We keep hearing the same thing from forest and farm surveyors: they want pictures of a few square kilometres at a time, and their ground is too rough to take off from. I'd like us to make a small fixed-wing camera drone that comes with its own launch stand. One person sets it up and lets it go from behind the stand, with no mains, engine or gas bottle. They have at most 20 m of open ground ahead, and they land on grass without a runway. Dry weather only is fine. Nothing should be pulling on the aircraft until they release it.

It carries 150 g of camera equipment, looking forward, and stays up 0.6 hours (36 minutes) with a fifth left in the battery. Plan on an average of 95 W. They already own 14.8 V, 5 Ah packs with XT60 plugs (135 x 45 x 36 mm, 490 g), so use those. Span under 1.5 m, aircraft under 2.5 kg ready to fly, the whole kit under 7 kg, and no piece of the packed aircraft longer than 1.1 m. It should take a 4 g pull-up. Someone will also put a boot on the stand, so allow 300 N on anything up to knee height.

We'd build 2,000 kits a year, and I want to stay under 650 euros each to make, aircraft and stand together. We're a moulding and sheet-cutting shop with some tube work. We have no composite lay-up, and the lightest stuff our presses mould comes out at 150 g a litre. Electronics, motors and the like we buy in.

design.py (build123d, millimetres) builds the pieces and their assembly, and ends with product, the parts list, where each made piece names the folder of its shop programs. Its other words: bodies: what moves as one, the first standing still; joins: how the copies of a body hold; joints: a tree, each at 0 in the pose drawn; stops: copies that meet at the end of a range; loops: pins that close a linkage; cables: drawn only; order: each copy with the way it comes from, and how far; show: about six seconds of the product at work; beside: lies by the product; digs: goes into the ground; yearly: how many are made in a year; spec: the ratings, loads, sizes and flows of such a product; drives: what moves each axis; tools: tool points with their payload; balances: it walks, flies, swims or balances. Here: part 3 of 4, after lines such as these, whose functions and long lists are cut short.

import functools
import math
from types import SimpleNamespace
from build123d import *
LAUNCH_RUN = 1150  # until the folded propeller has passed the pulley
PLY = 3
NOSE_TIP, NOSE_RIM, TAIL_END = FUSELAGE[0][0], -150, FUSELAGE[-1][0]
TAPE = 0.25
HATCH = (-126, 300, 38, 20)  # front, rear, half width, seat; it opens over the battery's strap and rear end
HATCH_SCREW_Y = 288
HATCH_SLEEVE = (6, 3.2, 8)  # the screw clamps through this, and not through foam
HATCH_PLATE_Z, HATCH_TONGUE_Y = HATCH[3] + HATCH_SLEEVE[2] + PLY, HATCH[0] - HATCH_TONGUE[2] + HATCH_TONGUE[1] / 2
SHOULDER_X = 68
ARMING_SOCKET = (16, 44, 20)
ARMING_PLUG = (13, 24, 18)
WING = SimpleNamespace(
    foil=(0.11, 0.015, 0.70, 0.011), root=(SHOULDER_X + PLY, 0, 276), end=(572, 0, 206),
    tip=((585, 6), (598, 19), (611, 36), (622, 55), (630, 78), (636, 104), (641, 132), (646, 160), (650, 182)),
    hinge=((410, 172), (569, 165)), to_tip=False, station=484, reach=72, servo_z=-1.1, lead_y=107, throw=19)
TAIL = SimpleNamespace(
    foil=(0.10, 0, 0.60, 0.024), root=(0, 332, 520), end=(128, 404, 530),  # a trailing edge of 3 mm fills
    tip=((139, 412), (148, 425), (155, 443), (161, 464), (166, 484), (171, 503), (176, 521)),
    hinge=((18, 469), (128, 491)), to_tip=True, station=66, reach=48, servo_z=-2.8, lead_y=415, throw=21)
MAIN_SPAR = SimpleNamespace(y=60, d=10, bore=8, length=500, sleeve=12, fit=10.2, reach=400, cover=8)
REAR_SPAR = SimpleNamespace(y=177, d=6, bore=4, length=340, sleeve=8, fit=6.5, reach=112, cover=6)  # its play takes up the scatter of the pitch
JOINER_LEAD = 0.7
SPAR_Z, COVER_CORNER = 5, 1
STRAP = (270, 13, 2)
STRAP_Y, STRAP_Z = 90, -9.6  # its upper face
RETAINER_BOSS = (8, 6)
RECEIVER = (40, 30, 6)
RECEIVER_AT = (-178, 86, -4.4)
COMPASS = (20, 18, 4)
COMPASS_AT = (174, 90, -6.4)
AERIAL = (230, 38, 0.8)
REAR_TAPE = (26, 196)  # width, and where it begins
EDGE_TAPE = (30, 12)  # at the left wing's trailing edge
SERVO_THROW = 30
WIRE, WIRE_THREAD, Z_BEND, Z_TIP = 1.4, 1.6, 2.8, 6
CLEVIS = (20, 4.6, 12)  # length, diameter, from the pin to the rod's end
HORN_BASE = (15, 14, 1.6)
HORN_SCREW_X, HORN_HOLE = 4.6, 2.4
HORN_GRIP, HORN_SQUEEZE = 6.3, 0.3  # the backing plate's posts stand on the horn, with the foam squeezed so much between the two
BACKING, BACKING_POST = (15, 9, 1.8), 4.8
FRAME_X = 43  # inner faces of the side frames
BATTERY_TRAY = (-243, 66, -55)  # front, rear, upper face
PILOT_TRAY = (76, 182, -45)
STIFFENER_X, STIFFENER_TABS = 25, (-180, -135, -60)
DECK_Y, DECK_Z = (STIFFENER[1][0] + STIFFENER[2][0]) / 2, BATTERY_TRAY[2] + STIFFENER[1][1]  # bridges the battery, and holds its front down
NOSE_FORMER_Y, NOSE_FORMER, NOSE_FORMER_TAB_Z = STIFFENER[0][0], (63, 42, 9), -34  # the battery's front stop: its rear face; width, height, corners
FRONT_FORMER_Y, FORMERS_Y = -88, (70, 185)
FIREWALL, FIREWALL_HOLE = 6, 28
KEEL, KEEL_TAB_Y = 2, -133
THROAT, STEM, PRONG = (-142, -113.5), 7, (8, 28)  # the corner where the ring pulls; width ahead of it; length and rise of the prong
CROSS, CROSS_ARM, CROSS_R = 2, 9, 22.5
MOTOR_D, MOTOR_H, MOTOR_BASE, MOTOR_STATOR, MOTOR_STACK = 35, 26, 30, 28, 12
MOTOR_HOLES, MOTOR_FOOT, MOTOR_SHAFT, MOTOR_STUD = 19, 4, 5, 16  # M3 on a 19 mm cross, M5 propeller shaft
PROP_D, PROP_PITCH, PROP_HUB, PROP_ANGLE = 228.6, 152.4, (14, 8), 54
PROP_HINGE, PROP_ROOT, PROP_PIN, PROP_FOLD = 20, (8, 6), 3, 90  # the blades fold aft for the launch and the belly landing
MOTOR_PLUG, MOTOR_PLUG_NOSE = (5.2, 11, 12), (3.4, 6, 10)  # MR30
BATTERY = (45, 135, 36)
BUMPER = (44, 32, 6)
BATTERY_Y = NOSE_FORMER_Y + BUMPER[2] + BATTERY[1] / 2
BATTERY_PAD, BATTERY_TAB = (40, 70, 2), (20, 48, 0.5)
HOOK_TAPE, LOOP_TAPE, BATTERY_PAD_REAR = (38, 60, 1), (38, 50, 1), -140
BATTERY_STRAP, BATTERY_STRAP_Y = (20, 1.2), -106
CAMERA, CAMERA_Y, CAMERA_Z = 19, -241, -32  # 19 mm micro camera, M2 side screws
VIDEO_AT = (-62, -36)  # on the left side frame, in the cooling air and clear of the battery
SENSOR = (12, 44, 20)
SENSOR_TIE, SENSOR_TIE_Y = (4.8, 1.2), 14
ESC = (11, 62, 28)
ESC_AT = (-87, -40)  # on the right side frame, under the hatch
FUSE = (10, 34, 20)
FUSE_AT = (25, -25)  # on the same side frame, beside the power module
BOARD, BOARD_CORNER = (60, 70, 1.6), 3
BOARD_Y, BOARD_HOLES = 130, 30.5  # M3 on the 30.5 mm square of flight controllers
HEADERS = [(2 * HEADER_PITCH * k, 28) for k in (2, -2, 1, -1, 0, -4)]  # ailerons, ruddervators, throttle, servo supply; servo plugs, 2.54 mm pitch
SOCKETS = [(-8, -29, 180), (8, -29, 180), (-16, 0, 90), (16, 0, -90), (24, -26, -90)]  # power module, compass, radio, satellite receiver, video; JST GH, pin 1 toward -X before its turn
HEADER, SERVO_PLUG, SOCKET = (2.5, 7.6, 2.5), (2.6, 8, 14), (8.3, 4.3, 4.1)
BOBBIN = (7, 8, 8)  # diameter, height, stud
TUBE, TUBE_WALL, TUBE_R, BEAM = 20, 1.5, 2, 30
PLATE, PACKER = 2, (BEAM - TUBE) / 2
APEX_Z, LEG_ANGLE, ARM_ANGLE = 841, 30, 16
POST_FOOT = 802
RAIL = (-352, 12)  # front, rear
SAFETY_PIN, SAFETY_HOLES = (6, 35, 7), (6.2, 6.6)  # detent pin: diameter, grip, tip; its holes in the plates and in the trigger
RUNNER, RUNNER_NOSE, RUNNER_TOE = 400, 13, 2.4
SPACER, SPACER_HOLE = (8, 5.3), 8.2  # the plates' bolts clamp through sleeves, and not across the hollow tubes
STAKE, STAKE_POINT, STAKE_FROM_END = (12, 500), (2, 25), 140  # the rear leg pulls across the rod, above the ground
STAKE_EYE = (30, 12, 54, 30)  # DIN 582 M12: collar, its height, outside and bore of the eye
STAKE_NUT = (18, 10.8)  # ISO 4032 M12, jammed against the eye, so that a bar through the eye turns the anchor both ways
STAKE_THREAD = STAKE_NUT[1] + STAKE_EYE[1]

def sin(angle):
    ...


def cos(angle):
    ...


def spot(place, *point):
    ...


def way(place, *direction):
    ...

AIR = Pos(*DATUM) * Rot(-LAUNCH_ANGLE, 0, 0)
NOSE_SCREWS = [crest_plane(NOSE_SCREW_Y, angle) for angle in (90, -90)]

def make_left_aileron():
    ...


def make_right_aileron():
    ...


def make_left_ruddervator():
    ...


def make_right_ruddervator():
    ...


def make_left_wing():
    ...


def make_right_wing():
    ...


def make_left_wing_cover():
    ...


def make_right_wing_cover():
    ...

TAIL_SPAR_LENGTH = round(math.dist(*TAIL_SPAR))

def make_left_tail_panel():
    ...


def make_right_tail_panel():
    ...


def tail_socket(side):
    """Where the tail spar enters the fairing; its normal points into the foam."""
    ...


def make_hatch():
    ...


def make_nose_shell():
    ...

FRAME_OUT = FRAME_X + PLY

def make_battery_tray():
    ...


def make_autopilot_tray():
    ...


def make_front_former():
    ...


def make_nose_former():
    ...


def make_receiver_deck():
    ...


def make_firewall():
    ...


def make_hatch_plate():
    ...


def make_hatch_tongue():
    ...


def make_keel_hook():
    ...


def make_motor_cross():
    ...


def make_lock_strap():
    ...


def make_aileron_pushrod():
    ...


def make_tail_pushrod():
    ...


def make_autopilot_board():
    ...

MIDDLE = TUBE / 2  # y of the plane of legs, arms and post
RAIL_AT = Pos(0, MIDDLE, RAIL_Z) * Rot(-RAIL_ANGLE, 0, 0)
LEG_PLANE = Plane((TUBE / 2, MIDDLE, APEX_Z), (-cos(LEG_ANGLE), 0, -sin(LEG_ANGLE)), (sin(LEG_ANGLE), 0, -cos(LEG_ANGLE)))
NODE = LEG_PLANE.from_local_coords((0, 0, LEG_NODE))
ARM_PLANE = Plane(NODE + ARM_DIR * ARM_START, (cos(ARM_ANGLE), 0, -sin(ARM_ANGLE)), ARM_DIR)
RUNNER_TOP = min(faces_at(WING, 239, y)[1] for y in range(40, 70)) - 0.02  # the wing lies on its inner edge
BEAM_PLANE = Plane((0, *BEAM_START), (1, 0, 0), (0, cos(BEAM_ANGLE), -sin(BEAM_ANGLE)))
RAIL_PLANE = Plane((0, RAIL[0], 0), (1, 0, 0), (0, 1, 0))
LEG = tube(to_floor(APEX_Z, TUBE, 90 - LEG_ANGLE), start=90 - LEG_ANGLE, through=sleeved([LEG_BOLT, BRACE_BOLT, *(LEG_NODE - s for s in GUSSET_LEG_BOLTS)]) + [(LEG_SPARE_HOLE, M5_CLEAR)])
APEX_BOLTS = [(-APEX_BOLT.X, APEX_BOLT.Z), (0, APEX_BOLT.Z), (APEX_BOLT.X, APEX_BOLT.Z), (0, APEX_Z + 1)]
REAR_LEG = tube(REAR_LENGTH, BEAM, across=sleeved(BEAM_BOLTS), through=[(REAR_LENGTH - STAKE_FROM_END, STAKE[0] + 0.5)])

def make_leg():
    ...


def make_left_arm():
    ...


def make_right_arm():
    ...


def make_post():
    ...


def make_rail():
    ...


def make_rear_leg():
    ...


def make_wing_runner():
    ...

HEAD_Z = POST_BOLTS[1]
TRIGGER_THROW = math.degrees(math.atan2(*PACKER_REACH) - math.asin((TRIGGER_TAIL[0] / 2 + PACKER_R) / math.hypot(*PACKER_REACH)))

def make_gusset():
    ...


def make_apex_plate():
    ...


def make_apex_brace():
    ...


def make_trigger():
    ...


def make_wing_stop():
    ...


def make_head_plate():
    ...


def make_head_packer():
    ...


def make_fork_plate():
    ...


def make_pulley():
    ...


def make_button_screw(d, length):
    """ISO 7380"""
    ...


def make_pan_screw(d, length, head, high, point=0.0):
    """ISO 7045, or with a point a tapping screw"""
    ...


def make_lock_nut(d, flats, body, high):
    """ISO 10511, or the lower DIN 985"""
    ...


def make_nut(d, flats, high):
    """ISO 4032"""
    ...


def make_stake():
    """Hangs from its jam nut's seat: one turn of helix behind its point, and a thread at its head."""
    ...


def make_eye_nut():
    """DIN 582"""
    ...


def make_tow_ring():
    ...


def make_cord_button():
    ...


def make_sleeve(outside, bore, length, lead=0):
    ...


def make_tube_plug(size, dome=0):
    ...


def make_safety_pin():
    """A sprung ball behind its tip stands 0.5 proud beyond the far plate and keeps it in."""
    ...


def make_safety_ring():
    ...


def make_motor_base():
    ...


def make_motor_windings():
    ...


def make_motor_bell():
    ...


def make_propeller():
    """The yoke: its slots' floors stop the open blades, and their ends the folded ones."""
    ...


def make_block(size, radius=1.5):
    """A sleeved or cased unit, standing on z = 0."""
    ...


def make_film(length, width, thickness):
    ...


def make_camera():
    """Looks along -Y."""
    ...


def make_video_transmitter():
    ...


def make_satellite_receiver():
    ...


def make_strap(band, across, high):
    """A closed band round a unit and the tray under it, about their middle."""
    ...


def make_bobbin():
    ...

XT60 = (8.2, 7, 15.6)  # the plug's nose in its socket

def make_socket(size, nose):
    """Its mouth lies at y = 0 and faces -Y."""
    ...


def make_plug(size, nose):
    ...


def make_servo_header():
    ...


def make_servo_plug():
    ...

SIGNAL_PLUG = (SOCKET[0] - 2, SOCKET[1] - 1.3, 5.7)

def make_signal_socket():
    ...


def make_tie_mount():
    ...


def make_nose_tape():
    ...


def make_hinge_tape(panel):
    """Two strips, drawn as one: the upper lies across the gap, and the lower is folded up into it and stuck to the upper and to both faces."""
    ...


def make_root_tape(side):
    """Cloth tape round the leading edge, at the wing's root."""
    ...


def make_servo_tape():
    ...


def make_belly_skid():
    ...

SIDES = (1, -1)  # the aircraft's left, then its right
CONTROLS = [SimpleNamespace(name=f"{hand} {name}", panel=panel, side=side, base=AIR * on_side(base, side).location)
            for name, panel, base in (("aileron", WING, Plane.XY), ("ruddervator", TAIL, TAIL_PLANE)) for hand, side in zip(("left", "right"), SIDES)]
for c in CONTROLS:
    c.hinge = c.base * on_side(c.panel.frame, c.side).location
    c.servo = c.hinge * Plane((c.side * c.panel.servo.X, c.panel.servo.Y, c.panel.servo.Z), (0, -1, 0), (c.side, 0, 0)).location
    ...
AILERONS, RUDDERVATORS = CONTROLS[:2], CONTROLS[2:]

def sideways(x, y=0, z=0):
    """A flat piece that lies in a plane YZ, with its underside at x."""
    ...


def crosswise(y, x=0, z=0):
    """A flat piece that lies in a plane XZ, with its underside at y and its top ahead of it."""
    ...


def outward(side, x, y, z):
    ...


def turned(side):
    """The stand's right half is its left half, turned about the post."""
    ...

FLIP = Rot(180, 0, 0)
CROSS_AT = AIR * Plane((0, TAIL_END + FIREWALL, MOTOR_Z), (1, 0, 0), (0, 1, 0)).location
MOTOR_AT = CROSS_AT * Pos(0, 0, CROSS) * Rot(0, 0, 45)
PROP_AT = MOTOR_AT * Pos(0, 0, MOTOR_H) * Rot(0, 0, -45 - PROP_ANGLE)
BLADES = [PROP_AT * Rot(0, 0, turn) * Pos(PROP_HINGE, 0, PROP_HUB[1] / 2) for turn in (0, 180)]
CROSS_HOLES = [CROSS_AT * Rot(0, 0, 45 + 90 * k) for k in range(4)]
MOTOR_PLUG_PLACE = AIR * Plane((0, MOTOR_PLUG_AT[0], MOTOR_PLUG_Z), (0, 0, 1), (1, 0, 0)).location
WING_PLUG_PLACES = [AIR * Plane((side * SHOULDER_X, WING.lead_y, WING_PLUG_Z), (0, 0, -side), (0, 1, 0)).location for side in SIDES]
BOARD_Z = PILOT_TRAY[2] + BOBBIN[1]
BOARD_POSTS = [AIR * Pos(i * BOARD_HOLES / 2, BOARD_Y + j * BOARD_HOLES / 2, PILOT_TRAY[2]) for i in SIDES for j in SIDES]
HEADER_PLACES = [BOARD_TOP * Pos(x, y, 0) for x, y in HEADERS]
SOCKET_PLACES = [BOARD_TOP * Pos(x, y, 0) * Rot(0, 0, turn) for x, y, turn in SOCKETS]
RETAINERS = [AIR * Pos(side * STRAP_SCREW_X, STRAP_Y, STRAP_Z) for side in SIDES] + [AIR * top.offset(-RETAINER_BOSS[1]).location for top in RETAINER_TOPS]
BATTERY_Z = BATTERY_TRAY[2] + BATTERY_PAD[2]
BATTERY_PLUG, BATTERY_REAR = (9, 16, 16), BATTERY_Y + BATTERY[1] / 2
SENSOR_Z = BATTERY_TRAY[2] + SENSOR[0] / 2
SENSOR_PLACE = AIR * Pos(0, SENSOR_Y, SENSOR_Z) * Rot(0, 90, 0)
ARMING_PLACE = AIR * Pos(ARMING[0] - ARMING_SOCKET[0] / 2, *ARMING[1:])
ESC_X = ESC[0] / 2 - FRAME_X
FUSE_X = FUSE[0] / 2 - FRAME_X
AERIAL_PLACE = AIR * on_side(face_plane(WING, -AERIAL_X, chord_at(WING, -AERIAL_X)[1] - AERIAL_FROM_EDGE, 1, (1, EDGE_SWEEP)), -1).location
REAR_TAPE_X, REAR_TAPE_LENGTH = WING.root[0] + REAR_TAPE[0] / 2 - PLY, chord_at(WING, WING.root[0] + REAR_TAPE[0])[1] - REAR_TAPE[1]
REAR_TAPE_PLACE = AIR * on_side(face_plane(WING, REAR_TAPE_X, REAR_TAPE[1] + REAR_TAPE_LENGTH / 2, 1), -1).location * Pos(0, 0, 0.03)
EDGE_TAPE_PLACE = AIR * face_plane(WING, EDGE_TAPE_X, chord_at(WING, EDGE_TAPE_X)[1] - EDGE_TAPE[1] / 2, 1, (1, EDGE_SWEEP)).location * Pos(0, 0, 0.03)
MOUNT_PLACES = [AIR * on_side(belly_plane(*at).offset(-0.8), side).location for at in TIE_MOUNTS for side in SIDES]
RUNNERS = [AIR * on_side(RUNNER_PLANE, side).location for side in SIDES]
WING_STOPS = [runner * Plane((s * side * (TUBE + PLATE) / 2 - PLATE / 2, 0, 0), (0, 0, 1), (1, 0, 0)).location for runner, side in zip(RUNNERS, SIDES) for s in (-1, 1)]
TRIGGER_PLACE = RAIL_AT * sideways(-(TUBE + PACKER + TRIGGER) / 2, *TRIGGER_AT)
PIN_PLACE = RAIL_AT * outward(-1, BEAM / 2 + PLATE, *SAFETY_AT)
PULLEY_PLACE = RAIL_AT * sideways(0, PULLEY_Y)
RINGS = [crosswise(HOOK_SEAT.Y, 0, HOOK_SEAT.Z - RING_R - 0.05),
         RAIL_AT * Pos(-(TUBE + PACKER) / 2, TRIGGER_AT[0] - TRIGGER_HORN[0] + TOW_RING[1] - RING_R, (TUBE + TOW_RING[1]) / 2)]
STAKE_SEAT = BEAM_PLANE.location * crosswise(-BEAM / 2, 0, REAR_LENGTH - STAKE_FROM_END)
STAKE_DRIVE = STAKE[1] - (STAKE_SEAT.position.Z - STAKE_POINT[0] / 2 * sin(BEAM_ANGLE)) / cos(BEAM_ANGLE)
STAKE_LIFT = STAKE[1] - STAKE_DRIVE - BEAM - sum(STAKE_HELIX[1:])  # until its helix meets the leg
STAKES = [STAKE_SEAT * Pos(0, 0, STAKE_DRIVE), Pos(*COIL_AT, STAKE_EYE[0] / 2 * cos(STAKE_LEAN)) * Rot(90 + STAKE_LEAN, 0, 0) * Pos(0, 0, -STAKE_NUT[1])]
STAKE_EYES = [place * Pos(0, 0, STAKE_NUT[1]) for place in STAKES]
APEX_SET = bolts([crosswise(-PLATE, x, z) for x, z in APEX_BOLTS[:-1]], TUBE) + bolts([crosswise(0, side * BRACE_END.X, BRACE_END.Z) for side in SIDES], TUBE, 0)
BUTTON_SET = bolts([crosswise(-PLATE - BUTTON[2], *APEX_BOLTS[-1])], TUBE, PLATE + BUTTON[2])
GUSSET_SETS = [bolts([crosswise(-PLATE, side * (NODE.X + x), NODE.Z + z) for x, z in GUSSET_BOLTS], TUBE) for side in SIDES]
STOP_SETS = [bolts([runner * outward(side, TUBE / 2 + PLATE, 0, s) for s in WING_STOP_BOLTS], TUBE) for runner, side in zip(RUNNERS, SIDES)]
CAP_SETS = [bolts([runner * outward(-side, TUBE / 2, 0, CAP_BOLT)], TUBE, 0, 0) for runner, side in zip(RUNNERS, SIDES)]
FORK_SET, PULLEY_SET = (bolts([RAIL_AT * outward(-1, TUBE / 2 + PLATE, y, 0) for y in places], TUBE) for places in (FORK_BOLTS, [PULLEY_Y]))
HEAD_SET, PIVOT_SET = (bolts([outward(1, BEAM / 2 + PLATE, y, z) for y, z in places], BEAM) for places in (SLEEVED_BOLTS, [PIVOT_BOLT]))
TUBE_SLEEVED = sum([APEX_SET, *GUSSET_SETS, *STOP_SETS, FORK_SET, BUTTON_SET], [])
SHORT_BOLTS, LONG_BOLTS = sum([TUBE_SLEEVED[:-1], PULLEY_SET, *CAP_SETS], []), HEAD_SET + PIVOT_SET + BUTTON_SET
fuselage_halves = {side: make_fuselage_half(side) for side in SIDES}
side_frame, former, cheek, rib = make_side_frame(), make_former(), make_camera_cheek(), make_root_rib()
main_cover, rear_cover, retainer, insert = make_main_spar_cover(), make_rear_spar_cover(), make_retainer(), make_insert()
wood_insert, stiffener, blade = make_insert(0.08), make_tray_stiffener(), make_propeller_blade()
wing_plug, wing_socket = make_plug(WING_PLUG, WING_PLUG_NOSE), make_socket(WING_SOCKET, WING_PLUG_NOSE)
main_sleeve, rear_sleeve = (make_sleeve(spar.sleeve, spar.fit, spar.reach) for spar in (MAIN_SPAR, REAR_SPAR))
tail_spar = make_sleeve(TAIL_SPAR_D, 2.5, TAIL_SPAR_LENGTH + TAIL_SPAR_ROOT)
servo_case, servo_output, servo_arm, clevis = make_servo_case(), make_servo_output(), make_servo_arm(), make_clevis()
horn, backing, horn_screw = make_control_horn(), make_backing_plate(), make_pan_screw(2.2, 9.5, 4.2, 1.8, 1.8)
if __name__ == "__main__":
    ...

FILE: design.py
    aileron_rod, tail_rod, jam_nut = make_aileron_pushrod(), make_tail_pushrod(), make_nut(WIRE_THREAD, 3.2, 1.3)
    aileron_tape, tail_tape = (make_hinge_tape(panel) for panel in (WING, TAIL))
    m3_short, m3_long, m3_hatch = (make_button_screw(3, length) for length in (6, 8, 16))
    m5_short, m5_long, m5_nut, m3_nut = make_button_screw(5, 30), make_button_screw(5, 40), make_lock_nut(5, 8, 3.2, 5), make_lock_nut(3, 5.5, 2.4, 4)
    bobbin, tie_mount, camera_screw = make_bobbin(), make_tie_mount(), make_pan_screw(2, 6, 4, 1.6)
    header, servo_plug, socket, signal_plug = make_servo_header(), make_servo_plug(), make_signal_socket(), make_film(*SIGNAL_PLUG)
    leg, runner, gusset, wing_stop = make_leg(), make_wing_runner(), make_gusset(), make_wing_stop()
    head_plate, packer, fork_plate = make_head_plate(), make_head_packer(), make_fork_plate()
    plug, cap, stake, eye_nut, tow_ring = make_tube_plug(TUBE), make_tube_plug(TUBE, 8), make_stake(), make_eye_nut(), make_tow_ring()
    short_sleeve, long_sleeve = (make_sleeve(*SPACER, length) for length in (TUBE, BEAM))
    assembly = Compound(children=[
        AIR * fuselage_halves[1],  # Left fuselage half-1
        AIR * fuselage_halves[-1],  # Right fuselage half-1
        AIR * make_hatch(),  # Hatch-1
        AIR * make_nose_shell(),  # Nose shell-1
        AIR * make_left_wing(),  # Left wing-1
        AIR * make_right_wing(),  # Right wing-1
        AIR * make_left_wing_cover(),  # Left wing cover-1
        AIR * make_right_wing_cover(),  # Right wing cover-1
        AIR * make_left_aileron(),  # Left aileron-1
        AIR * make_right_aileron(),  # Right aileron-1
        RUDDERVATORS[0].base * make_left_tail_panel(),  # Left tail panel-1
        RUDDERVATORS[1].base * make_right_tail_panel(),  # Right tail panel-1
        RUDDERVATORS[0].base * make_left_ruddervator(),  # Left ruddervator-1
        RUDDERVATORS[1].base * make_right_ruddervator(),  # Right ruddervator-1
        *[AIR * sideways(x) * side_frame for x in (FRAME_X, -FRAME_OUT)],  # Side frame
        AIR * Pos(0, 0, BATTERY_TRAY[2] - PLY) * make_battery_tray(),  # Battery tray-1
        AIR * Pos(0, 0, PILOT_TRAY[2] - PLY) * make_autopilot_tray(),  # Autopilot tray-1
        AIR * crosswise(FRONT_FORMER_Y + PLY) * make_front_former(),  # Front former-1
        *[AIR * crosswise(y + PLY) * former for y in FORMERS_Y],  # Former
        *[AIR * sideways(x) * stiffener for x in (STIFFENER_X, -STIFFENER_X - PLY)],  # Tray stiffener
        AIR * crosswise(NOSE_FORMER_Y) * make_nose_former(),  # Nose former-1
        AIR * Pos(0, DECK_Y, DECK_Z) * make_receiver_deck(),  # Receiver deck-1
        *[AIR * sideways(x, CAMERA_Y) * cheek for x in (CAMERA / 2, -CAMERA / 2 - PLY)],  # Camera cheek
        AIR * crosswise(TAIL_END + FIREWALL) * make_firewall(),  # Firewall-1
        AIR * sideways(-KEEL / 2) * make_keel_hook(),  # Keel hook-1
        *[AIR * sideways(x) * rib for x in (SHOULDER_X, -SHOULDER_X - PLY)],  # Root rib
        AIR * Pos(0, HATCH_SCREW_Y, HATCH_PLATE_Z - PLY) * make_hatch_plate(),  # Hatch plate-1
        AIR * Pos(0, HATCH_SCREW_Y, HATCH[3]) * make_sleeve(*HATCH_SLEEVE),  # Hatch sleeve-1
        AIR * Pos(0, HATCH_TONGUE_Y, HATCH[3]) * make_hatch_tongue(),  # Hatch tongue-1
        AIR * sideways(-MAIN_SPAR.length / 2, MAIN_SPAR.y, SPAR_Z) * make_sleeve(MAIN_SPAR.d, MAIN_SPAR.bore, MAIN_SPAR.length, JOINER_LEAD),  # Main joiner-1
        AIR * sideways(-REAR_SPAR.length / 2, REAR_SPAR.y, SPAR_Z) * make_sleeve(REAR_SPAR.d, REAR_SPAR.bore, REAR_SPAR.length, JOINER_LEAD),  # Rear joiner-1
        *[AIR * outward(side, SHOULDER_X, MAIN_SPAR.y, SPAR_Z) * main_sleeve for side in SIDES],  # Main sleeve
        *[AIR * outward(side, SHOULDER_X, REAR_SPAR.y, SPAR_Z) * rear_sleeve for side in SIDES],  # Rear sleeve
        *[place * wing_plug for place in WING_PLUG_PLACES],  # Wing plug
        *[place * wing_socket for place in WING_PLUG_PLACES],  # Wing socket
        *[AIR * Pos(side * (WING.root[0] + MAIN_SPAR.reach / 2), MAIN_SPAR.y, SPAR_Z - MAIN_SPAR.sleeve / 2 - MAIN_SPAR.cover) * main_cover for side in SIDES],  # Main spar cover
        *[AIR * Pos(side * (WING.root[0] + REAR_SPAR.reach / 2), REAR_SPAR.y, SPAR_Z - REAR_SPAR.sleeve / 2 - REAR_SPAR.cover) * rear_cover for side in SIDES],  # Rear spar cover
        *[AIR * tail_socket(side).location * Pos(0, 0, -TAIL_SPAR_LENGTH) * tail_spar for side in SIDES],  # Tail spar
        AIR * Pos(0, STRAP_Y, STRAP_Z - STRAP[2]) * make_lock_strap(),  # Lock strap-1
        *[place * retainer for place in RETAINERS],  # Retainer
        *[place * Pos(0, 0, RETAINER_BOSS[1]) * insert for place in RETAINERS],  # Retainer insert
        *[place * Pos(0, 0, -STRAP[2]) * FLIP * m3_long for place in RETAINERS[:2]],  # Wing screw, nylon patch
        AIR * Pos(0, HATCH_SCREW_Y, HATCH_PLATE_Z) * m3_hatch,  # Hatch screw, nylon patch-1
        *[AIR * plane.location * m3_short for plane in NOSE_SCREWS],  # Nose screw, nylon patch
        *[c.servo * servo_case for c in CONTROLS],  # Servo case
        *[c.servo * servo_output for c in CONTROLS],  # Servo output
        *[c.arm * servo_arm for c in CONTROLS],  # Servo arm
        *[c.rod * aileron_rod for c in AILERONS],  # Aileron pushrod
        *[c.rod * tail_rod for c in RUDDERVATORS],  # Tail pushrod
        *[c.clevis * clevis for c in CONTROLS],  # Clevis
        *[c.clevis * crosswise(-CLEVIS[0]) * jam_nut for c in CONTROLS],  # Clevis nut
        *[c.horn * horn for c in CONTROLS],  # Control horn
        *[c.horn * Pos(0, 0, HORN_GRIP + BACKING[2]) * FLIP * backing for c in CONTROLS],  # Backing plate
        *[c.horn * Pos(s * HORN_SCREW_X, 0, -HORN_BASE[2]) * FLIP * horn_screw for c in CONTROLS for s in SIDES],  # Horn screw
        *[c.tape * aileron_tape for c in AILERONS],  # Aileron hinge tape
        *[c.tape * tail_tape for c in RUDDERVATORS],  # Tail hinge tape
        CROSS_AT * make_motor_cross(),  # Motor cross-1
        *[place * Pos(CROSS_R, 0, 0) * wood_insert for place in CROSS_HOLES],  # Firewall insert
        *[place * Pos(CROSS_R, 0, CROSS) * m3_long for place in CROSS_HOLES],  # Cross screw, thread lock
        *[place * Pos(MOTOR_HOLES / 2, 0, 0) * FLIP * m3_short for place in CROSS_HOLES],  # Motor screw, thread lock
        MOTOR_AT * make_motor_base(),  # Motor base-1
        MOTOR_AT * make_motor_windings(),  # Motor windings-1
        MOTOR_AT * make_motor_bell(),  # Motor bell-1
        MOTOR_PLUG_PLACE * make_socket(MOTOR_PLUG, MOTOR_PLUG_NOSE),  # Motor socket-1
        MOTOR_PLUG_PLACE * make_plug(MOTOR_PLUG, MOTOR_PLUG_NOSE),  # Motor plug-1
        PROP_AT * make_propeller(),  # Propeller-1
        *[place * blade for place in BLADES],  # Propeller blade
        PROP_AT * Pos(0, 0, PROP_HUB[1]) * make_sleeve(10, 5.3, 1),  # Propeller washer-1
        PROP_AT * Pos(0, 0, PROP_HUB[1] + 1) * make_lock_nut(5, 8, 4.7, 6.2),  # Propeller nut-1
        AIR * Pos(0, BOARD_Y, BOARD_Z) * make_autopilot_board(),  # Autopilot board-1
        *[place * header for place in HEADER_PLACES],  # Servo header
        *[place * Pos(0, 0, HEADER[2]) * servo_plug for place in HEADER_PLACES],  # Servo plug
        *[place * socket for place in SOCKET_PLACES],  # Signal socket
        *[place * Pos(0, 0, 1) * signal_plug for place in SOCKET_PLACES],  # Signal plug
        *[place * bobbin for place in BOARD_POSTS],  # Damping mount
        *[place * Pos(0, 0, -PLY) * FLIP * m3_nut for place in BOARD_POSTS],  # Mount nut
        *[place * Pos(0, 0, BOBBIN[1] + BOARD[2]) * m3_short for place in BOARD_POSTS],  # Board screw, thread lock
        AIR * Pos(0, BATTERY_PAD_REAR - BATTERY_PAD[1] / 2, BATTERY_TRAY[2]) * make_film(*BATTERY_PAD),  # Battery pad-1
        AIR * Pos(0, BATTERY_PAD_REAR + HOOK_TAPE[1] / 2, BATTERY_TRAY[2]) * make_film(*HOOK_TAPE),  # Hook tape-1
        AIR * Pos(0, BATTERY_PAD_REAR + LOOP_TAPE[1] / 2, BATTERY_Z - LOOP_TAPE[2]) * make_film(*LOOP_TAPE),  # Loop tape-1
        AIR * Pos(0, BATTERY_Y, BATTERY_Z) * make_block(BATTERY, 3),  # Battery-1
        AIR * crosswise(BATTERY_REAR + BATTERY_TAB[2], BATTERY_TAB[0] / 2 - 2, BATTERY_Z + BATTERY[2]) * make_film(*BATTERY_TAB),  # Battery tab-1
        AIR * crosswise(NOSE_FORMER_Y + BUMPER[2], 0, BATTERY_Z + BATTERY[2] / 2) * make_film(*BUMPER),  # Battery bumper-1
        AIR * Pos(0, BATTERY_STRAP_Y, (BATTERY_TRAY[2] - PLY + BATTERY_Z + BATTERY[2]) / 2) * make_strap(BATTERY_STRAP, BATTERY[0], BATTERY_PAD[2] + BATTERY[2]),  # Battery strap-1
        SENSOR_PLACE * make_socket(SENSOR, XT60),  # Current sensor-1
        AIR * Pos(0, SENSOR_TIE_Y, SENSOR_Z - PLY / 2) * make_strap(SENSOR_TIE, SENSOR[2], SENSOR[0]),  # Sensor tie-1
        SENSOR_PLACE * make_plug(BATTERY_PLUG, XT60),  # Battery plug-1
        ARMING_PLACE * make_socket(ARMING_SOCKET, XT60),  # Arming socket-1
        ARMING_PLACE * make_plug(ARMING_PLUG, XT60),  # Arming plug-1
        AIR * Pos(ESC_X, ESC_AT[0], ESC_AT[1] - ESC[2] / 2) * make_block(ESC, 3),  # Speed controller-1
        AIR * Pos(FUSE_X, FUSE_AT[0], FUSE_AT[1] - FUSE[2] / 2) * make_block(FUSE),  # Fuse-1
        AIR * Pos(0, CAMERA_Y, CAMERA_Z) * make_camera(),  # Camera-1
        *[AIR * outward(side, CAMERA / 2 + PLY, CAMERA_Y, CAMERA_Z) * camera_screw for side in SIDES],  # Camera screw
        AIR * Plane((FRAME_X, *VIDEO_AT), (0, 0, 1), (-1, 0, 0)).location * make_video_transmitter(),  # Video transmitter-1
        AIR * Pos(0, DECK_Y, DECK_Z + PLY) * make_satellite_receiver(),  # Satellite receiver-1
        AIR * Pos(*RECEIVER_AT) * FLIP * make_block(RECEIVER, 1.6),  # Radio receiver-1
        AIR * Pos(*COMPASS_AT) * FLIP * make_block(COMPASS, 1.6),  # Compass-1
        AERIAL_PLACE * make_film(*AERIAL),  # Strip aerial-1
        *[place * tie_mount for place in MOUNT_PLACES],  # Tie mount

        AIR * make_nose_tape(),  # Nose tape-1
        AIR * make_root_tape(1),  # Left root tape-1
        AIR * make_root_tape(-1),  # Right root tape-1
        REAR_TAPE_PLACE * make_film(REAR_TAPE[0], REAR_TAPE_LENGTH, TAPE),  # Rear root tape-1
        EDGE_TAPE_PLACE * make_film(*EDGE_TAPE, TAPE),  # Edge tape-1
        AIR * make_servo_tape(),  # Servo tape-1
        AIR * make_belly_skid(),  # Belly skid-1
        *[turned(side) * LEG_PLANE.location * leg for side in SIDES],  # Leg
        ARM_PLANE.location * make_left_arm(),  # Left arm-1
        turned(-1) * ARM_PLANE.location * make_right_arm(),  # Right arm-1
        *[place * runner for place in RUNNERS],  # Wing runner
        *[place * wing_stop for place in WING_STOPS],  # Wing stop
        Pos(0, MIDDLE, POST_FOOT) * make_post(),  # Post-1
        RAIL_AT * RAIL_PLANE.location * make_rail(),  # Rail-1
        BEAM_PLANE.location * make_rear_leg(),  # Rear leg-1
        *[turned(side) * crosswise(y, NODE.X, NODE.Z) * gusset for side in SIDES for y in (0, TUBE + PLATE)[::side]],  # Gusset
        crosswise(0, 0, APEX_Z) * make_apex_plate(),  # Apex plate-1
        crosswise(TUBE + PLATE, 0, APEX_Z) * make_apex_brace(),  # Apex brace-1
        crosswise(-PLATE, *APEX_BOLTS[-1]) * make_cord_button(),  # Cord button-1
        *[sideways(x, MIDDLE, HEAD_Z) * packer for x in (TUBE / 2, -BEAM / 2)],  # Head packer
        *[sideways(x, MIDDLE, HEAD_Z) * head_plate for x in (BEAM / 2, -BEAM / 2 - PLATE)],  # Head plate
        *[RAIL_AT * sideways(x, RAIL[0]) * fork_plate for x in (TUBE / 2, -TUBE / 2 - PLATE)],  # Fork plate
        PULLEY_PLACE * make_pulley(),  # Pulley-1
        PULLEY_SET[0].sleeve_at * make_sleeve(*SPACER, TUBE),  # Pulley sleeve-1
        TRIGGER_PLACE * make_trigger(),  # Trigger-1
        PIVOT_SET[0].sleeve_at * make_sleeve(*SPACER, BEAM),  # Trigger sleeve-1
        *[b.sleeve_at * short_sleeve for b in TUBE_SLEEVED],  # Tube sleeve
        *[b.sleeve_at * long_sleeve for b in HEAD_SET],  # Head sleeve
        *[b.place * m5_short for b in SHORT_BOLTS],  # Stand bolt
        *[b.place * m5_long for b in LONG_BOLTS],  # Head bolt
        *[b.nut_at * m5_nut for b in SHORT_BOLTS + LONG_BOLTS],  # Stand nut
        *[turned(side) * LEG_PLANE.location * Pos(0, 0, LEG.length) * plug for side in SIDES],  # Foot plug
        *[place * Pos(0, 0, RUNNER) * plug for place in RUNNERS],  # Runner plug
        *[place * FLIP * cap for place in RUNNERS],  # Runner cap
        BEAM_PLANE.location * Pos(0, 0, REAR_LEG.length) * make_tube_plug(BEAM),  # Rear foot plug-1
        *[place * stake for place in STAKES],  # Ground stake
        *[place * make_nut(STAKE[0], *STAKE_NUT) for place in STAKES],  # Stake nut
        *[place * eye_nut for place in STAKE_EYES],  # Stake eye, thread lock
        *[place * tow_ring for place in RINGS],  # Tow ring
        PIN_PLACE * make_safety_pin(),  # Safety pin-1
        PIN_PLACE * make_safety_ring(),  # Safety ring-1
    ])


# ================================================================ the product
def made(name, material, finish):
    return {name: {"folder": name.lower().replace(" ", "_"), "material": material, "finish": finish}}


def bought(name, what, material=None, finish=None, grams=None, **more):
    return {name: {key: value for key, value in dict(bought=what, material=material, finish=finish, grams=grams, **more).items() if value is not None}}


def thread(male, d, pitch, start, end):
    return {"male": male, "d": d, "pitch": pitch, "from": list(start), "to": list(end)}


def copies(name, *numbers):
    return [f"{name}-{k}" for k in numbers or (1,)]


def upto(name, last, first=1):
    return copies(name, *range(first, last + 1))


FOAM, DARK, CARBON = "#e6ddd0 plastic", "#2a2e3a paint", ("carbon fibre", "#1a1a1c plastic")
SERVO = "hobby servo micro 13 g, metal gears 250:1, potentiometer, 0.18 N m, 4.8 V"
MOTOR = "brushless outrunner motor 2812, 900 KV, shaft 5"
ARMING_SWITCH = "XT60 arming switch, panel socket with loop plug, 60 A"
SAFETY = "detent pin 6 x 35 with ring, stainless, 17 kN double shear"
FOLDING = "folding propeller 9 x 6 inch, two blades in a yoke, pusher, bore 5"
STAKE_EYE_NUT = "Stake eye, thread lock"
MOTOR_SCREW, CROSS_SCREW, BOARD_SCREW = (f"{name} screw, thread lock" for name in ("Motor", "Cross", "Board"))
WING_SCREW, HATCH_SCREW, NOSE_SCREW = (f"{name} screw, nylon patch" for name in ("Wing", "Hatch", "Nose"))  # undone in the field, and liquid lock would crack the retainers
PIECES = {}
for entry in [
    *(made(f"{hand} {name}", "foam", FOAM) for name in ("fuselage half", "wing", "wing cover", "aileron", "tail panel", "ruddervator") for hand in ("Left", "Right")),
    *(made(name, "foam", FOAM) for name in ("Hatch", "Main spar cover", "Rear spar cover")),
    made("Nose shell", "ASA", "#20262c plastic"),
    made("Control horn", "PA6", "black plastic"),
    made("Backing plate", "PA6", "black plastic"),
    made("Retainer", "ABS", "black plastic"),
    *(made(name, "plywood", "plywood") for name in ("Side frame", "Battery tray", "Autopilot tray", "Front former", "Former", "Tray stiffener", "Nose former", "Receiver deck",
                                                   "Camera cheek", "Firewall", "Root rib", "Hatch plate", "Hatch tongue")),
    made("Lock strap", "phenolic laminate", "#74803c plastic"),
    *(made(name, "aluminium 6061-T6", "aluminium") for name in ("Keel hook", "Motor cross", "Apex brace")),
    *(made(name, "aluminium 5052-H32", "aluminium") for name in ("Gusset", "Apex plate", "Head plate", "Fork plate", "Wing stop")),
    made("Trigger", "stainless steel 304", "stainless steel"),
    made("Head packer", "acetal (POM)", "black plastic"),
    *(made(name, "aluminium 6063-T6", DARK) for name in ("Leg", "Post", "Rail", "Rear leg")),
    *(made(name, "aluminium 6061-T6", DARK) for name in ("Left arm", "Right arm", "Wing runner")),  # keeps 115 MPa beside the weld
    made("Pulley", "acetal (POM)", "black plastic"),
    *(made(name, "stainless spring steel 301", "stainless steel") for name in ("Aileron pushrod", "Tail pushrod")),
    made("Autopilot board", "FR4", "green"),
    bought("Main joiner", "carbon tube 10 x 8 x 500, ends chamfered", *CARBON, 21),
    bought("Rear joiner", "carbon tube 6 x 4 x 340, ends chamfered", *CARBON, 8),
    bought("Main sleeve", "carbon tube 12 x 10.2 x 400", *CARBON, 19),
    bought("Rear sleeve", "carbon tube 8 x 6.5 x 112", *CARBON, 3),
    bought("Tail spar", "carbon tube 4 x 2.5 x 163", *CARBON, 1.9),
    bought("Servo case", SERVO, "pa6, glass-filled", "#33343a plastic", 12.7),
    bought("Servo output", SERVO, "brass", "brass", 0.7),
    bought("Servo arm", SERVO, "pom", "white plastic", 0.4),
    bought("Clevis", "nylon snap clevis M1.6 x 22, pin 1.4", "PA6", "white plastic", 0.3, flexible=True,
           threads=[thread(False, WIRE_THREAD, 0.35, (0, -CLEVIS[0], 0), (0, 1 - CLEVIS[2], 0))]),
    *(bought(name, "glass-cloth hinge tape 19 x 0.15, two strips, laid in contact glue", "fabric", FOAM, 0.7, flexible=True) for name in ("Aileron hinge tape", "Tail hinge tape")),
    bought("Motor base", MOTOR, "aluminium 7075", "black anodised", 11,
           threads=[thread(False, 3, 0.5, (x, y, 0), (x, y, MOTOR_FOOT)) for x, y in ((MOTOR_HOLES / 2 * cos(a), MOTOR_HOLES / 2 * sin(a)) for a in range(0, 360, 90))]),
    bought("Motor windings", MOTOR, "copper on silicon steel", "copper", 34),
    bought("Motor bell", MOTOR, "aluminium and steel", "black anodised", 31, threads=[thread(True, MOTOR_SHAFT, 0.8, (0, 0, MOTOR_H), (0, 0, MOTOR_H + MOTOR_STUD))]),
    bought("Propeller", FOLDING, "aluminium 7075", "black anodised", 10),
    bought("Propeller blade", FOLDING, "PA6-GF30", "#30363c plastic", 5),
    bought("Motor socket", "MR30 socket, three poles, 30 A", "PA6", "black plastic", 1.2),
    bought("Motor plug", "MR30 plug, three poles, 30 A", "PA6", "black plastic", 1),
    bought("Wing socket", "blind-mating wing socket, eight poles, keyed, 3 A", "PA6", "black plastic", 3),
    bought("Wing plug", "blind-mating wing plug, eight poles, keyed, 3 A", "PA6", "black plastic", 2),
    bought("Propeller washer", "ISO7089 M5"),
    bought("Propeller nut", "ISO7040 M5"),
    bought("Speed controller", "brushless speed controller 40 A, 2 to 6 cells, with brake, current limit, stall and heat cut-out, and bullet sockets", "FR4 in heat-shrink sleeve", "black plastic", 33),
    bought("Battery", "lithium polymer battery pack 4S 14.8 V 5 Ah 30 C, with balance lead", "lithium polymer", "#2b4f9e plastic", 490),
    bought("Battery plug", "XT60 plug, 60 A", "PA6", "yellow plastic", 4),
    bought("Fuse", "blade fuse 40 A, 32 V, in a 40 A in-line holder with 12 AWG leads", "PA6", "black plastic", 9),
    bought("Battery pad", "self-adhesive non-slip pad 40 x 70 x 2", "foam rubber", "black rubber", 1.8),
    bought("Hook tape", "self-adhesive low-profile hook tape 38 x 60, 7 N/cm2 in shear", "fabric", "black fabric", 1.1, flexible=True),
    bought("Loop tape", "self-adhesive low-profile loop tape 38 x 50", "fabric", "black fabric", 0.9, flexible=True),
    bought("Battery bumper", "self-adhesive foam pad 44 x 32 x 6", "foam", "black rubber", 0.8),
    bought("Battery tab", "self-adhesive pull tab 20 x 48", "fabric", "red fabric", 0.3, flexible=True),
    bought("Sensor tie", "cable tie 4.8 x 120", "PA6", "black plastic", 0.5, flexible=True),
    bought("Battery strap", "hook-and-loop battery strap 20 x 250", "fabric", "black fabric", 4, flexible=True),
    bought("Current sensor", "power module 60 A with XT60 socket, current sensor, and short-circuit-proof outputs of 5.3 V 2 A, 5 V 5 A and 12 V 1 A", "FR4 in heat-shrink sleeve", "black plastic", 24),
    bought("Arming socket", ARMING_SWITCH, "PA6", "#34363a plastic", 10),
    bought("Arming plug", ARMING_SWITCH, "PA6", "white plastic", 5),
    bought("Camera", "micro camera 19 mm, 1080p, 12 V 2 W", "ABS and glass", "black plastic", 12,
           threads=[thread(False, 2, 0.4, (s * CAMERA / 2, 0, 0), (s * (CAMERA / 2 - 4), 0, 0)) for s in SIDES]),
    bought("Video transmitter", "video transmitter and recorder 5.8 GHz with patch antenna, 12 V 4 W, low power until armed, heat cut-back, finned case", "aluminium and FR4", "black anodised", 32),
    bought("Satellite receiver", "GNSS receiver module with patch antenna, 5 V 0.2 W", "FR4 and ceramic", "#b9a27c plastic", 12),
    bought("Radio receiver", "long-range radio control receiver 433 MHz, 5 V 0.5 W", "FR4 in heat-shrink sleeve", "#3a3b40 plastic", 10),
    bought("Compass", "magnetometer module, I2C, 5 V 0.05 W", "FR4 in heat-shrink sleeve", "#55555a plastic", 2),
    bought("Strip aerial", "printed dipole antenna 433 MHz, 230 x 38", "FR4", "#2f4d3e plastic", 12),
    bought("Damping mount", "rubber vibration mount 7 x 8, M3 stud and tapped hole", "rubber NR on steel", "black rubber", 1,
           threads=[thread(True, 3, 0.5, (0, 0, 0), (0, 0, -BOBBIN[2])), thread(False, 3, 0.5, (0, 0, BOBBIN[1]), (0, 0, BOBBIN[1] - 5.5))]),
    bought("Servo header", "pin header 1x3, 2.54 mm pitch, straight, 3 A", "PBT and brass", "black plastic", 0.2),
    bought("Servo plug", "servo lead plug, three poles, 2.54 mm pitch, 3 A", "PA6", "black plastic", 0.5),
    bought("Signal socket", "JST GH board socket, four poles, upright, 1 A", "PA6", "#e8e0c8 plastic", 0.2),
    bought("Signal plug", "JST GH latching plug, four poles, 1 A", "PA6", "white plastic", 0.1),
    bought("Tie mount", "saddle cable tie mount 14 x 22", "PA6", "black plastic", 0.6),
    bought("Nose tape", "masking tape 25 mm", "fabric", "#b3c07e plastic", 1.5, flexible=True),
    *(bought(name, "cloth tape 48 mm", "fabric", "#5c5c60 plastic", 1.2, flexible=True) for name in ("Left root tape", "Right root tape", "Rear root tape", "Servo tape", "Belly skid")),
    bought("Edge tape", "cloth tape 48 mm", "fabric", "#3c3c40 plastic", 0.1, flexible=True),
    bought("Retainer insert", "INSERT M3x6"),
    bought("Firewall insert", "barbed knock-in bush for wood, M3 x 6", "brass", "brass", 0.3, threads=[thread(False, 3, 0.5, (0, 0, 0), (0, 0, -FIREWALL))]),
    *(bought(name, "ISO7380 M3x6") for name in (MOTOR_SCREW, BOARD_SCREW, NOSE_SCREW)),
    *(bought(name, "ISO7380 M3x8") for name in (WING_SCREW, CROSS_SCREW)),
    bought(HATCH_SCREW, "ISO7380 M3x16"),
    bought("Hatch sleeve", "round spacer M3 x 8, bore 3.2, outside 6, nylon", "PA6", "white plastic", 0.2),
    bought("Clevis nut", "ISO4032 M1.6"),
    bought("Mount nut", "ISO10511 M3"),
    bought("Horn screw", "TAPPING 2.2x9.5", finish="blackened steel"),
    bought("Camera screw", "ISO7045 M2x6"),
    bought("Stand bolt", "ISO7380 M5x30"),
    bought("Head bolt", "ISO7380 M5x40"),
    bought("Stand nut", "nylon-insert lock nut M5, low form to DIN 985", "steel", "zinc steel", 1.1, threads=[thread(False, 5, 0.8, (0, 0, 0), (0, 0, 5))]),
    bought("Cord button", "nylon button for shock cord, 18 x 10, bore 5.3", "PA6", "black plastic", 1.2),
    bought("Tow ring", "welded round ring 3 x 25, stainless", "stainless steel 316", "stainless steel", 4.9),
    bought("Ground stake", "screw ground anchor 12 x 500, helix 100, M12 head", "steel", "zinc steel", 600, threads=[thread(True, STAKE[0], 1.75, (0, 0, STAKE_THREAD), (0, 0, -6))]),
    bought("Stake nut", "ISO4032 M12"),
    bought(STAKE_EYE_NUT, "eye nut M12 to DIN 582", "steel", "zinc steel", 160, threads=[thread(False, STAKE[0], 1.75, (0, 0, 0), (0, 0, STAKE_EYE[1]))]),
    bought("Tube sleeve", "aluminium spacer sleeve 8 x 5.3 x 20", "aluminium 6061-T6", "aluminium", 1.5),
    bought("Head sleeve", "aluminium spacer sleeve 8 x 5.3 x 30", "aluminium 6061-T6", "aluminium", 2.3),
    bought("Pulley sleeve", "spacer sleeve 8 x 5.3 x 20", "stainless steel 304", "stainless steel", 4.5),
    bought("Trigger sleeve", "spacer sleeve 8 x 5.3 x 30", "stainless steel 304", "stainless steel", 6.7),
    *(bought(name, "ribbed square foot 20 x 20, head 3, shank 13, for a wall of 1.5", "polyethylene", "black plastic", 1.8) for name in ("Foot plug", "Runner plug")),
    bought("Runner cap", "domed tube end plug for tube 20 x 20 x 1-2", "polyethylene", "black plastic", 3),
    bought("Rear foot plug", "ribbed square foot 30 x 30, head 3, shank 13, for a wall of 1.5", "polyethylene", "black plastic", 5),
    bought("Safety pin", SAFETY, "stainless steel 304", "stainless steel", 11.5),
    bought("Safety ring", SAFETY, "stainless steel 304", "stainless steel", 1),
]:
    PIECES.update(entry)

LEFT, RIGHT, AFT, AHEAD, ABOVE, BELOW = (way(AIR, *v) for v in ((1, 0, 0), (-1, 0, 0), (0, 1, 0), (0, -1, 0), (0, 0, 1), (0, 0, -1)))
for k, c in enumerate(CONTROLS, 1):
    hand, kind, pair = c.name.split()[0].title(), "Aileron" if c.panel is WING else "Tail", 1 if c.side > 0 else 2
    c.number, c.pair = k, pair
    c.surface, c.fixed = f"{c.name.capitalize()}-1", f"{hand} wing-1" if c.panel is WING else f"{hand} tail panel-1"
    c.pushrod, c.hinge_tape, c.cover = f"{kind} pushrod-{pair}", f"{kind} hinge tape-{pair}", f"{hand} wing cover-1"
    c.screws, c.axis = copies("Horn screw", 2 * k - 1, 2 * k), way(c.hinge, 1, 0, 0)
HALVES = ["Left fuselage half-1", "Right fuselage half-1"]
FRAME_CROSSPIECES = ["Battery tray-1", "Autopilot tray-1", "Front former-1", "Former-1", "Former-2"]
PROPELLER = ["Motor bell-1", "Propeller-1", "Propeller washer-1", "Propeller nut-1"]
SAFETY_PARTS, STAKE_PARTS = ["Safety pin-1", "Safety ring-1"], [[f"Ground stake-{k}", f"Stake nut-{k}", f"{STAKE_EYE_NUT}-{k}"] for k in (1, 2)]
for key, name, among in (("bolt", "Stand bolt", SHORT_BOLTS), ("bolt", "Head bolt", LONG_BOLTS), ("nut", "Stand nut", SHORT_BOLTS + LONG_BOLTS), ("sleeve", "Tube sleeve", TUBE_SLEEVED), ("sleeve", "Head sleeve", HEAD_SET)):
    for k, b in enumerate(among, 1):
        setattr(b, key, f"{name}-{k}")


# ---------------------------------------------------------------- order of assembly
def put(what, direction=None, travel=40, **more):
    step = {"put": [what] if isinstance(what, str) else list(what), **more}
    return step if direction is None else {**step, "from": list(direction), "travel": travel}


def group(name, steps, direction=None, travel=40, **more):
    return [{"group": name, "steps": steps}, put("@" + name, direction, travel, **more)]


def moves(*steps):
    return [list(step) for step in steps]


def retainer_steps(k, direction, travel):
    return group(f"retainer {k}", [put(f"Retainer-{k}"), put(f"Retainer insert-{k}", way(RETAINERS[k - 1], 0, 0, 1), 10)], direction, travel)


def control_steps(c):
    k, up, under, slope = c.number, way(c.hinge, 0, 0, 1), way(c.hinge, 0, 0, -1), c.panel.tape_slope
    return [put([f"Servo case-{k}", f"Servo output-{k}", f"Servo arm-{k}"], under, 30),
            put(c.pushrod, in_place="threaded"),  # its Z bend is hooked through the arm; the clevis is sprung open over the horn, and snapped shut
            put(f"Clevis nut-{k}", way(c.clevis, 0, 1, 0), 30), put(f"Clevis-{k}", way(c.clevis, 0, 1, 0), 30), put(c.hinge_tape, up, 10),
            *group(c.name, [put(c.surface), put(f"Backing plate-{k}", up, 15), put(f"Control horn-{k}", under, 15), put(c.screws, under, 20)], way(c.hinge, 0, cos(slope), -sin(slope)), 80)]


def tail_steps(c):
    steps = [put(c.fixed), put(f"Tail spar-{c.pair}", way(c.base, 0, 0, 1), 20), *control_steps(c)]
    return group(f"tail {c.pair}", steps, way(AIR * tail_socket(c.side).location, 0, 0, -1), 60)


def wing_steps(c):
    k, outboard = c.pair, LEFT * c.side
    # the root rib goes over the sleeves while their glue is wet, and the wing cures on a pair of joiners
    steps = [put(c.fixed), put(c.cover, ABOVE, 15), put([f"Main sleeve-{k}", f"Rear sleeve-{k}", f"Wing plug-{k}"], BELOW, 30), put(f"Root rib-{k}", -outboard, 15),
             put([f"Main spar cover-{k}", f"Rear spar cover-{k}"], BELOW, 20), *retainer_steps(k, BELOW, 15),
             put(["Compass-1"] if c.side > 0 else ["Radio receiver-1", "Strip aerial-1"], BELOW, 15), *control_steps(c)]
    return [put(f"Wing socket-{k}", outboard, 30), *group(f"wing {k}", steps, outboard, 220), put(f"{WING_SCREW}-{k}", BELOW, 15)]


def sleeve_step(among, direction):
    return put([b.sleeve for b in among], direction, 35)


def bolt_steps(among):
    """Bolts that go in the same way, and their nuts from the other side."""
    out = way(among[0].place, 0, 0, 1)
    return [put([b.bolt for b in among], out, 45), put([b.nut for b in among], -out, 12)]


TRAY_STEPS = [put("Battery tray-1"), put("Keel hook-1", BELOW, 20), put("Front former-1", AFT, 20), put(upto("Tray stiffener", 2), ABOVE, 20), put("Receiver deck-1", ABOVE, 15),
              put("Nose former-1", AHEAD, 20), put(upto("Camera cheek", 2), ABOVE, 40), put("Battery bumper-1", ABOVE, 45), put("Battery pad-1", path=moves(ABOVE * 15, AFT * 60, ABOVE * 40)),
              put("Hook tape-1", ABOVE, 45)]
FRAME_STEPS = [
    put("Side frame-1"), *group("tray", TRAY_STEPS, RIGHT, 20), put(["Autopilot tray-1", "Former-1", "Former-2"], RIGHT, 20), put("Side frame-2", RIGHT, 20),
    put("Camera-1", AHEAD, 40), put("Camera screw-1", LEFT, 15), put("Camera screw-2", RIGHT, 15),
    put(["Current sensor-1", "Speed controller-1", "Fuse-1", "Video transmitter-1", "Satellite receiver-1"], ABOVE, 70), put("Sensor tie-1", in_place="threaded"),
    put(upto("Damping mount", 4), ABOVE, 70), put(upto("Mount nut", 4), BELOW, 40),
    *group("autopilot", [put("Autopilot board-1"), put(upto("Servo header", len(HEADERS)) + upto("Signal socket", len(SOCKETS)), ABOVE, 10)], ABOVE, 60),
    put(upto(BOARD_SCREW, 4), ABOVE, 60)]
MOTOR_STEPS = [put(["Motor base-1", "Motor windings-1", "Motor bell-1"]), put("Motor cross-1", AHEAD, 15), put(upto(MOTOR_SCREW, 4), AHEAD, 15)]
HATCH_STEPS = [put("Hatch-1"), put("Hatch tongue-1", BELOW, 10), put("Hatch sleeve-1", ABOVE, 15), put("Hatch plate-1", ABOVE, 15)]
AIRCRAFT_STEPS = [
    put(HALVES[0]), *(step for k in (3, 4, 5) for step in retainer_steps(k, RIGHT, 20)), *group("frame", FRAME_STEPS, RIGHT, 60),
    put(HALVES[1], RIGHT, 70),
    *group("firewall", [put("Firewall-1"), put(upto("Firewall insert", 4), AFT, 10)], AFT, 15),
    *group("motor", MOTOR_STEPS, AFT, 20), put(upto(CROSS_SCREW, 4), AFT, 50),
    put("Motor socket-1", ABOVE, 15), put("Motor plug-1", path=moves(AFT * 7, ABOVE * 20)),
    *(step for c in RUDDERVATORS for step in tail_steps(c)),
    put(["Main joiner-1", "Rear joiner-1", "Lock strap-1"], LEFT, 330),
    *(step for c in AILERONS for step in wing_steps(c)),
    put(upto("Servo plug", len(HEADERS)) + upto("Signal plug", len(SOCKETS)), ABOVE, 70),
    *(put(f"Tie mount-{k}", way(place, 0, 0, 1), 10) for k, place in enumerate(MOUNT_PLACES, 1)),
    put(["Arming socket-1", "Arming plug-1"], RIGHT, 20),
    put("Nose shell-1", AHEAD, 120), *(put(f"{NOSE_SCREW}-{k}", way(AIR, *plane.z_dir), 15) for k, plane in enumerate(NOSE_SCREWS, 1)), put("Nose tape-1", in_place="wound"),
    put(["Left root tape-1", "Right root tape-1"], AHEAD, 90), put(["Rear root tape-1", "Edge tape-1", "Servo tape-1", "Belly skid-1"], BELOW, 15),
    *group("battery", [put("Battery-1"), put("Battery tab-1", AFT, 10), put("Loop tape-1", BELOW, 10)], path=moves(ABOVE * 2.5, AFT * 56, ABOVE * 10.5, AFT * 48, ABOVE * 100)),
    put("Battery strap-1", in_place="threaded"), put("Battery plug-1", path=moves(AHEAD * 10, ABOVE * 90)),
    *group("hatch", HATCH_STEPS, path=moves(AFT * 12, ABOVE * 40), turn={"at": list(spot(AIR, 0, HATCH[0], HATCH[3])), "axis": list(LEFT), "angle": 3}), put(f"{HATCH_SCREW}-1", ABOVE, 25),
    put(["Propeller-1", *upto("Propeller blade", 2)], AFT, 25), put("Propeller washer-1", AFT, 15), put("Propeller nut-1", AFT, 15),
    put("Tow ring-1", path=moves(way(AIR, 0, cos(PRONG[1]), sin(PRONG[1])) * 6, AFT * 8 + BELOW * 2.2, BELOW * 20))]

FRONT, BACK, OVER_RAIL = (0, -1, 0), (0, 1, 0), way(RAIL_AT, 0, 0, 1)
STAND_STEPS = [put("Post-1"), put("Apex plate-1", FRONT, 20), put("Leg-1", BACK, 30), put("Leg-2", BACK, 30), sleeve_step(APEX_SET + BUTTON_SET, BACK), put("Apex brace-1", BACK, 20),
               put("Cord button-1", FRONT, 15), *bolt_steps(APEX_SET + BUTTON_SET)]
for k, (side, hand, runner) in enumerate(zip(SIDES, ("Left", "Right"), RUNNERS), 1):
    outboard = way(runner, side, 0, 0)
    STAND_STEPS += [
        *group(f"arm {k}", [put(f"{hand} arm-1"), put(f"Wing runner-{k}", ABOVE, 20), put(f"Runner cap-{k}", way(runner, 0, 0, -1), 20), put(f"Runner plug-{k}", way(runner, 0, 0, 1), 20),
                            *bolt_steps(CAP_SETS[k - 1]), put(f"Wing stop-{2 * k - 1}", -outboard, 15), sleeve_step(STOP_SETS[k - 1], outboard), put(f"Wing stop-{2 * k}", outboard, 15),
                            *bolt_steps(STOP_SETS[k - 1])], (side, 0, 0), 40),
        put(f"Gusset-{2 * k - 1}", FRONT, 20), sleeve_step(GUSSET_SETS[k - 1], BACK), put(f"Gusset-{2 * k}", BACK, 20), *bolt_steps(GUSSET_SETS[k - 1]),
        put(f"Foot plug-{k}", way(turned(side) * LEG_PLANE.location, 0, 0, 1), 20)]
STAND_STEPS += [
    *group("rail", [put("Rail-1"), put("Fork plate-1", LEFT, 15), *group("pulley", [put("Pulley-1"), put("Pulley sleeve-1", RIGHT, 25)], RIGHT, 25),
                    sleeve_step(FORK_SET, RIGHT), put("Fork plate-2", RIGHT, 15), *bolt_steps(FORK_SET + PULLEY_SET)], OVER_RAIL, 30),
    put("Head packer-1", LEFT, 15), put("Head packer-2", RIGHT, 15), put("Head plate-1", LEFT, 15),
    *group("rear leg", [put("Rear leg-1"), put("Rear foot plug-1", BEAM_PLANE.z_dir, 20), put(STAKE_PARTS[0][0], way(STAKE_SEAT, 0, 0, -1), STAKE[1]),
                        *(put(nut, way(STAKE_SEAT, 0, 0, 1), 25) for nut in STAKE_PARTS[0][1:])], RIGHT, 40),
    sleeve_step(HEAD_SET, RIGHT), *group("trigger", [put("Trigger-1"), put("Trigger sleeve-1", RIGHT, 35)], RIGHT, 35), put("Head plate-2", RIGHT, 15),
    *bolt_steps(HEAD_SET + PIVOT_SET), put(SAFETY_PARTS, RIGHT, 50),
    *group("anchor", [put(STAKE_PARTS[1][0]), *(put(nut, way(STAKES[1], 0, 0, 1), 25) for nut in STAKE_PARTS[1][1:])], (0, 0, 1), 60)]
ORDER = [*STAND_STEPS, *group("aircraft", AIRCRAFT_STEPS, path=moves(AHEAD * 30, ABOVE * 200)), put("Tow ring-2", OVER_RAIL, 15)]


def copies_in(steps):
    return [name for step in steps for name in (copies_in(step["steps"]) if "group" in step else step["put"]) if not name.startswith("@")]


# ---------------------------------------------------------------- bodies, joints and drives
PIN_PULL = sum(SAFETY_PIN[1:])
MOVING = {"propeller": PROPELLER, "blade 1": ["Propeller blade-1"], "blade 2": ["Propeller blade-2"]}
ON_STAND = {"pulley": ["Pulley-1"], "stake": STAKE_PARTS[0], "safety pin": SAFETY_PARTS, "trigger": ["Trigger-1"]}
JOINTS = [
    # it turns as it goes in, and the soil holds it
    {"name": "stake", "type": "slide", "on": "stand", "moves": "stake", "at": STAKE_SEAT.position, "axis": way(STAKE_SEAT, 0, 0, -1), "range": [-STAKE_LIFT, STAKE_DRIVE], "holds_by": "hand"},
    {"name": "pulley", "type": "hinge", "on": "stand", "moves": "pulley", "at": PULLEY_PLACE.position, "axis": LEFT},
    {"name": "safety", "type": "slide", "on": "stand", "moves": "safety pin", "at": PIN_PLACE.position, "axis": RIGHT, "range": [0, PIN_PULL], "loose": True},
    {"name": "trigger", "type": "hinge", "on": "stand", "moves": "trigger", "at": TRIGGER_PLACE.position, "axis": LEFT, "range": [0, TRIGGER_THROW], "after": {"safety": PIN_PULL}, "holds_by": "load"},
    # the wings slide off their runners, and the line, which pulls through the centre of gravity, holds the attitude
    {"name": "launch", "type": "slide", "on": "stand", "moves": "airframe", "at": spot(AIR, 0, MAIN_SPAR.y, RUNNER_TOP), "axis": AHEAD, "range": [0, LAUNCH_RUN],
     "after": {"safety": PIN_PULL, "trigger": TRIGGER_THROW}, "comes_out": True, "lifts_off": True},
    {"name": "propeller", "type": "hinge", "on": "airframe", "moves": "propeller", "at": PROP_AT.position, "axis": AFT},
    *({"name": f"blade {k}", "type": "hinge", "on": "propeller", "moves": f"blade {k}", "at": place.position, "axis": way(place, 0, -1, 0), "range": [0, PROP_FOLD], "holds_by": "load"}
      for k, place in enumerate(BLADES, 1))]
STOPS = [{"joint": joint, "at": at, "between": between} for joint, at, between in (
    ("launch", 0, ["Left wing-1", "Wing stop-1"]), ("safety", 0, ["Safety pin-1", "Head plate-2"]),
    ("stake", -STAKE_LIFT, [STAKE_PARTS[0][0], "Rear leg-1"]), ("stake", STAKE_DRIVE, [STAKE_PARTS[0][1], "Rear leg-1"]),
    ("trigger", 0, ["Trigger-1", HEAD_SET[-1].sleeve]), ("trigger", TRIGGER_THROW, ["Trigger-1", "Head packer-2"]),
    *((f"blade {k}", at, [f"Propeller blade-{k}", "Propeller-1"]) for k in (1, 2) for at in (0, PROP_FOLD)))]
LOOPS = []
DRIVES = [{"joint": "propeller", "by": ["Motor base-1", "Motor bell-1"], "rated": 0.25, "peak": 0.42, "speed": 11500 * 6}]
for c in CONTROLS:
    k, servo, rod = c.number, f"{c.name} servo", f"{c.name} pushrod"
    MOVING |= {servo: [f"Servo output-{k}", f"Servo arm-{k}"], rod: [c.pushrod, f"Clevis-{k}", f"Clevis nut-{k}"], c.name: [c.surface, f"Control horn-{k}", f"Backing plate-{k}", *c.screws]}
    JOINTS += [{"name": servo, "type": "hinge", "on": "airframe", "moves": servo, "at": c.servo.position, "axis": c.axis, "range": [-SERVO_THROW, SERVO_THROW]},
               {"name": rod, "type": "hinge", "on": servo, "moves": rod, "at": c.rod.position, "axis": c.axis, "range": [-SERVO_THROW, SERVO_THROW]},
               {"name": c.name, "type": "hinge", "on": "airframe", "moves": c.name, "at": c.hinge.position, "axis": c.axis, "range": [-c.panel.throw, c.panel.throw], "flexes": c.hinge_tape}]
    LOOPS.append({"between": [rod, c.name], "at": c.clevis.position, "axis": c.axis})
    DRIVES.append({"joint": servo, "by": [f"Servo case-{k}", f"Servo output-{k}"], "rated": 0.06, "peak": 0.18, "speed": 600})
BODIES = {"stand": [name for name in copies_in(STAND_STEPS) if not any(name in body for body in ON_STAND.values())], **ON_STAND,
          "airframe": [name for name in copies_in(AIRCRAFT_STEPS) if not any(name in body for body in MOVING.values())] + ["Tow ring-2"], **MOVING}
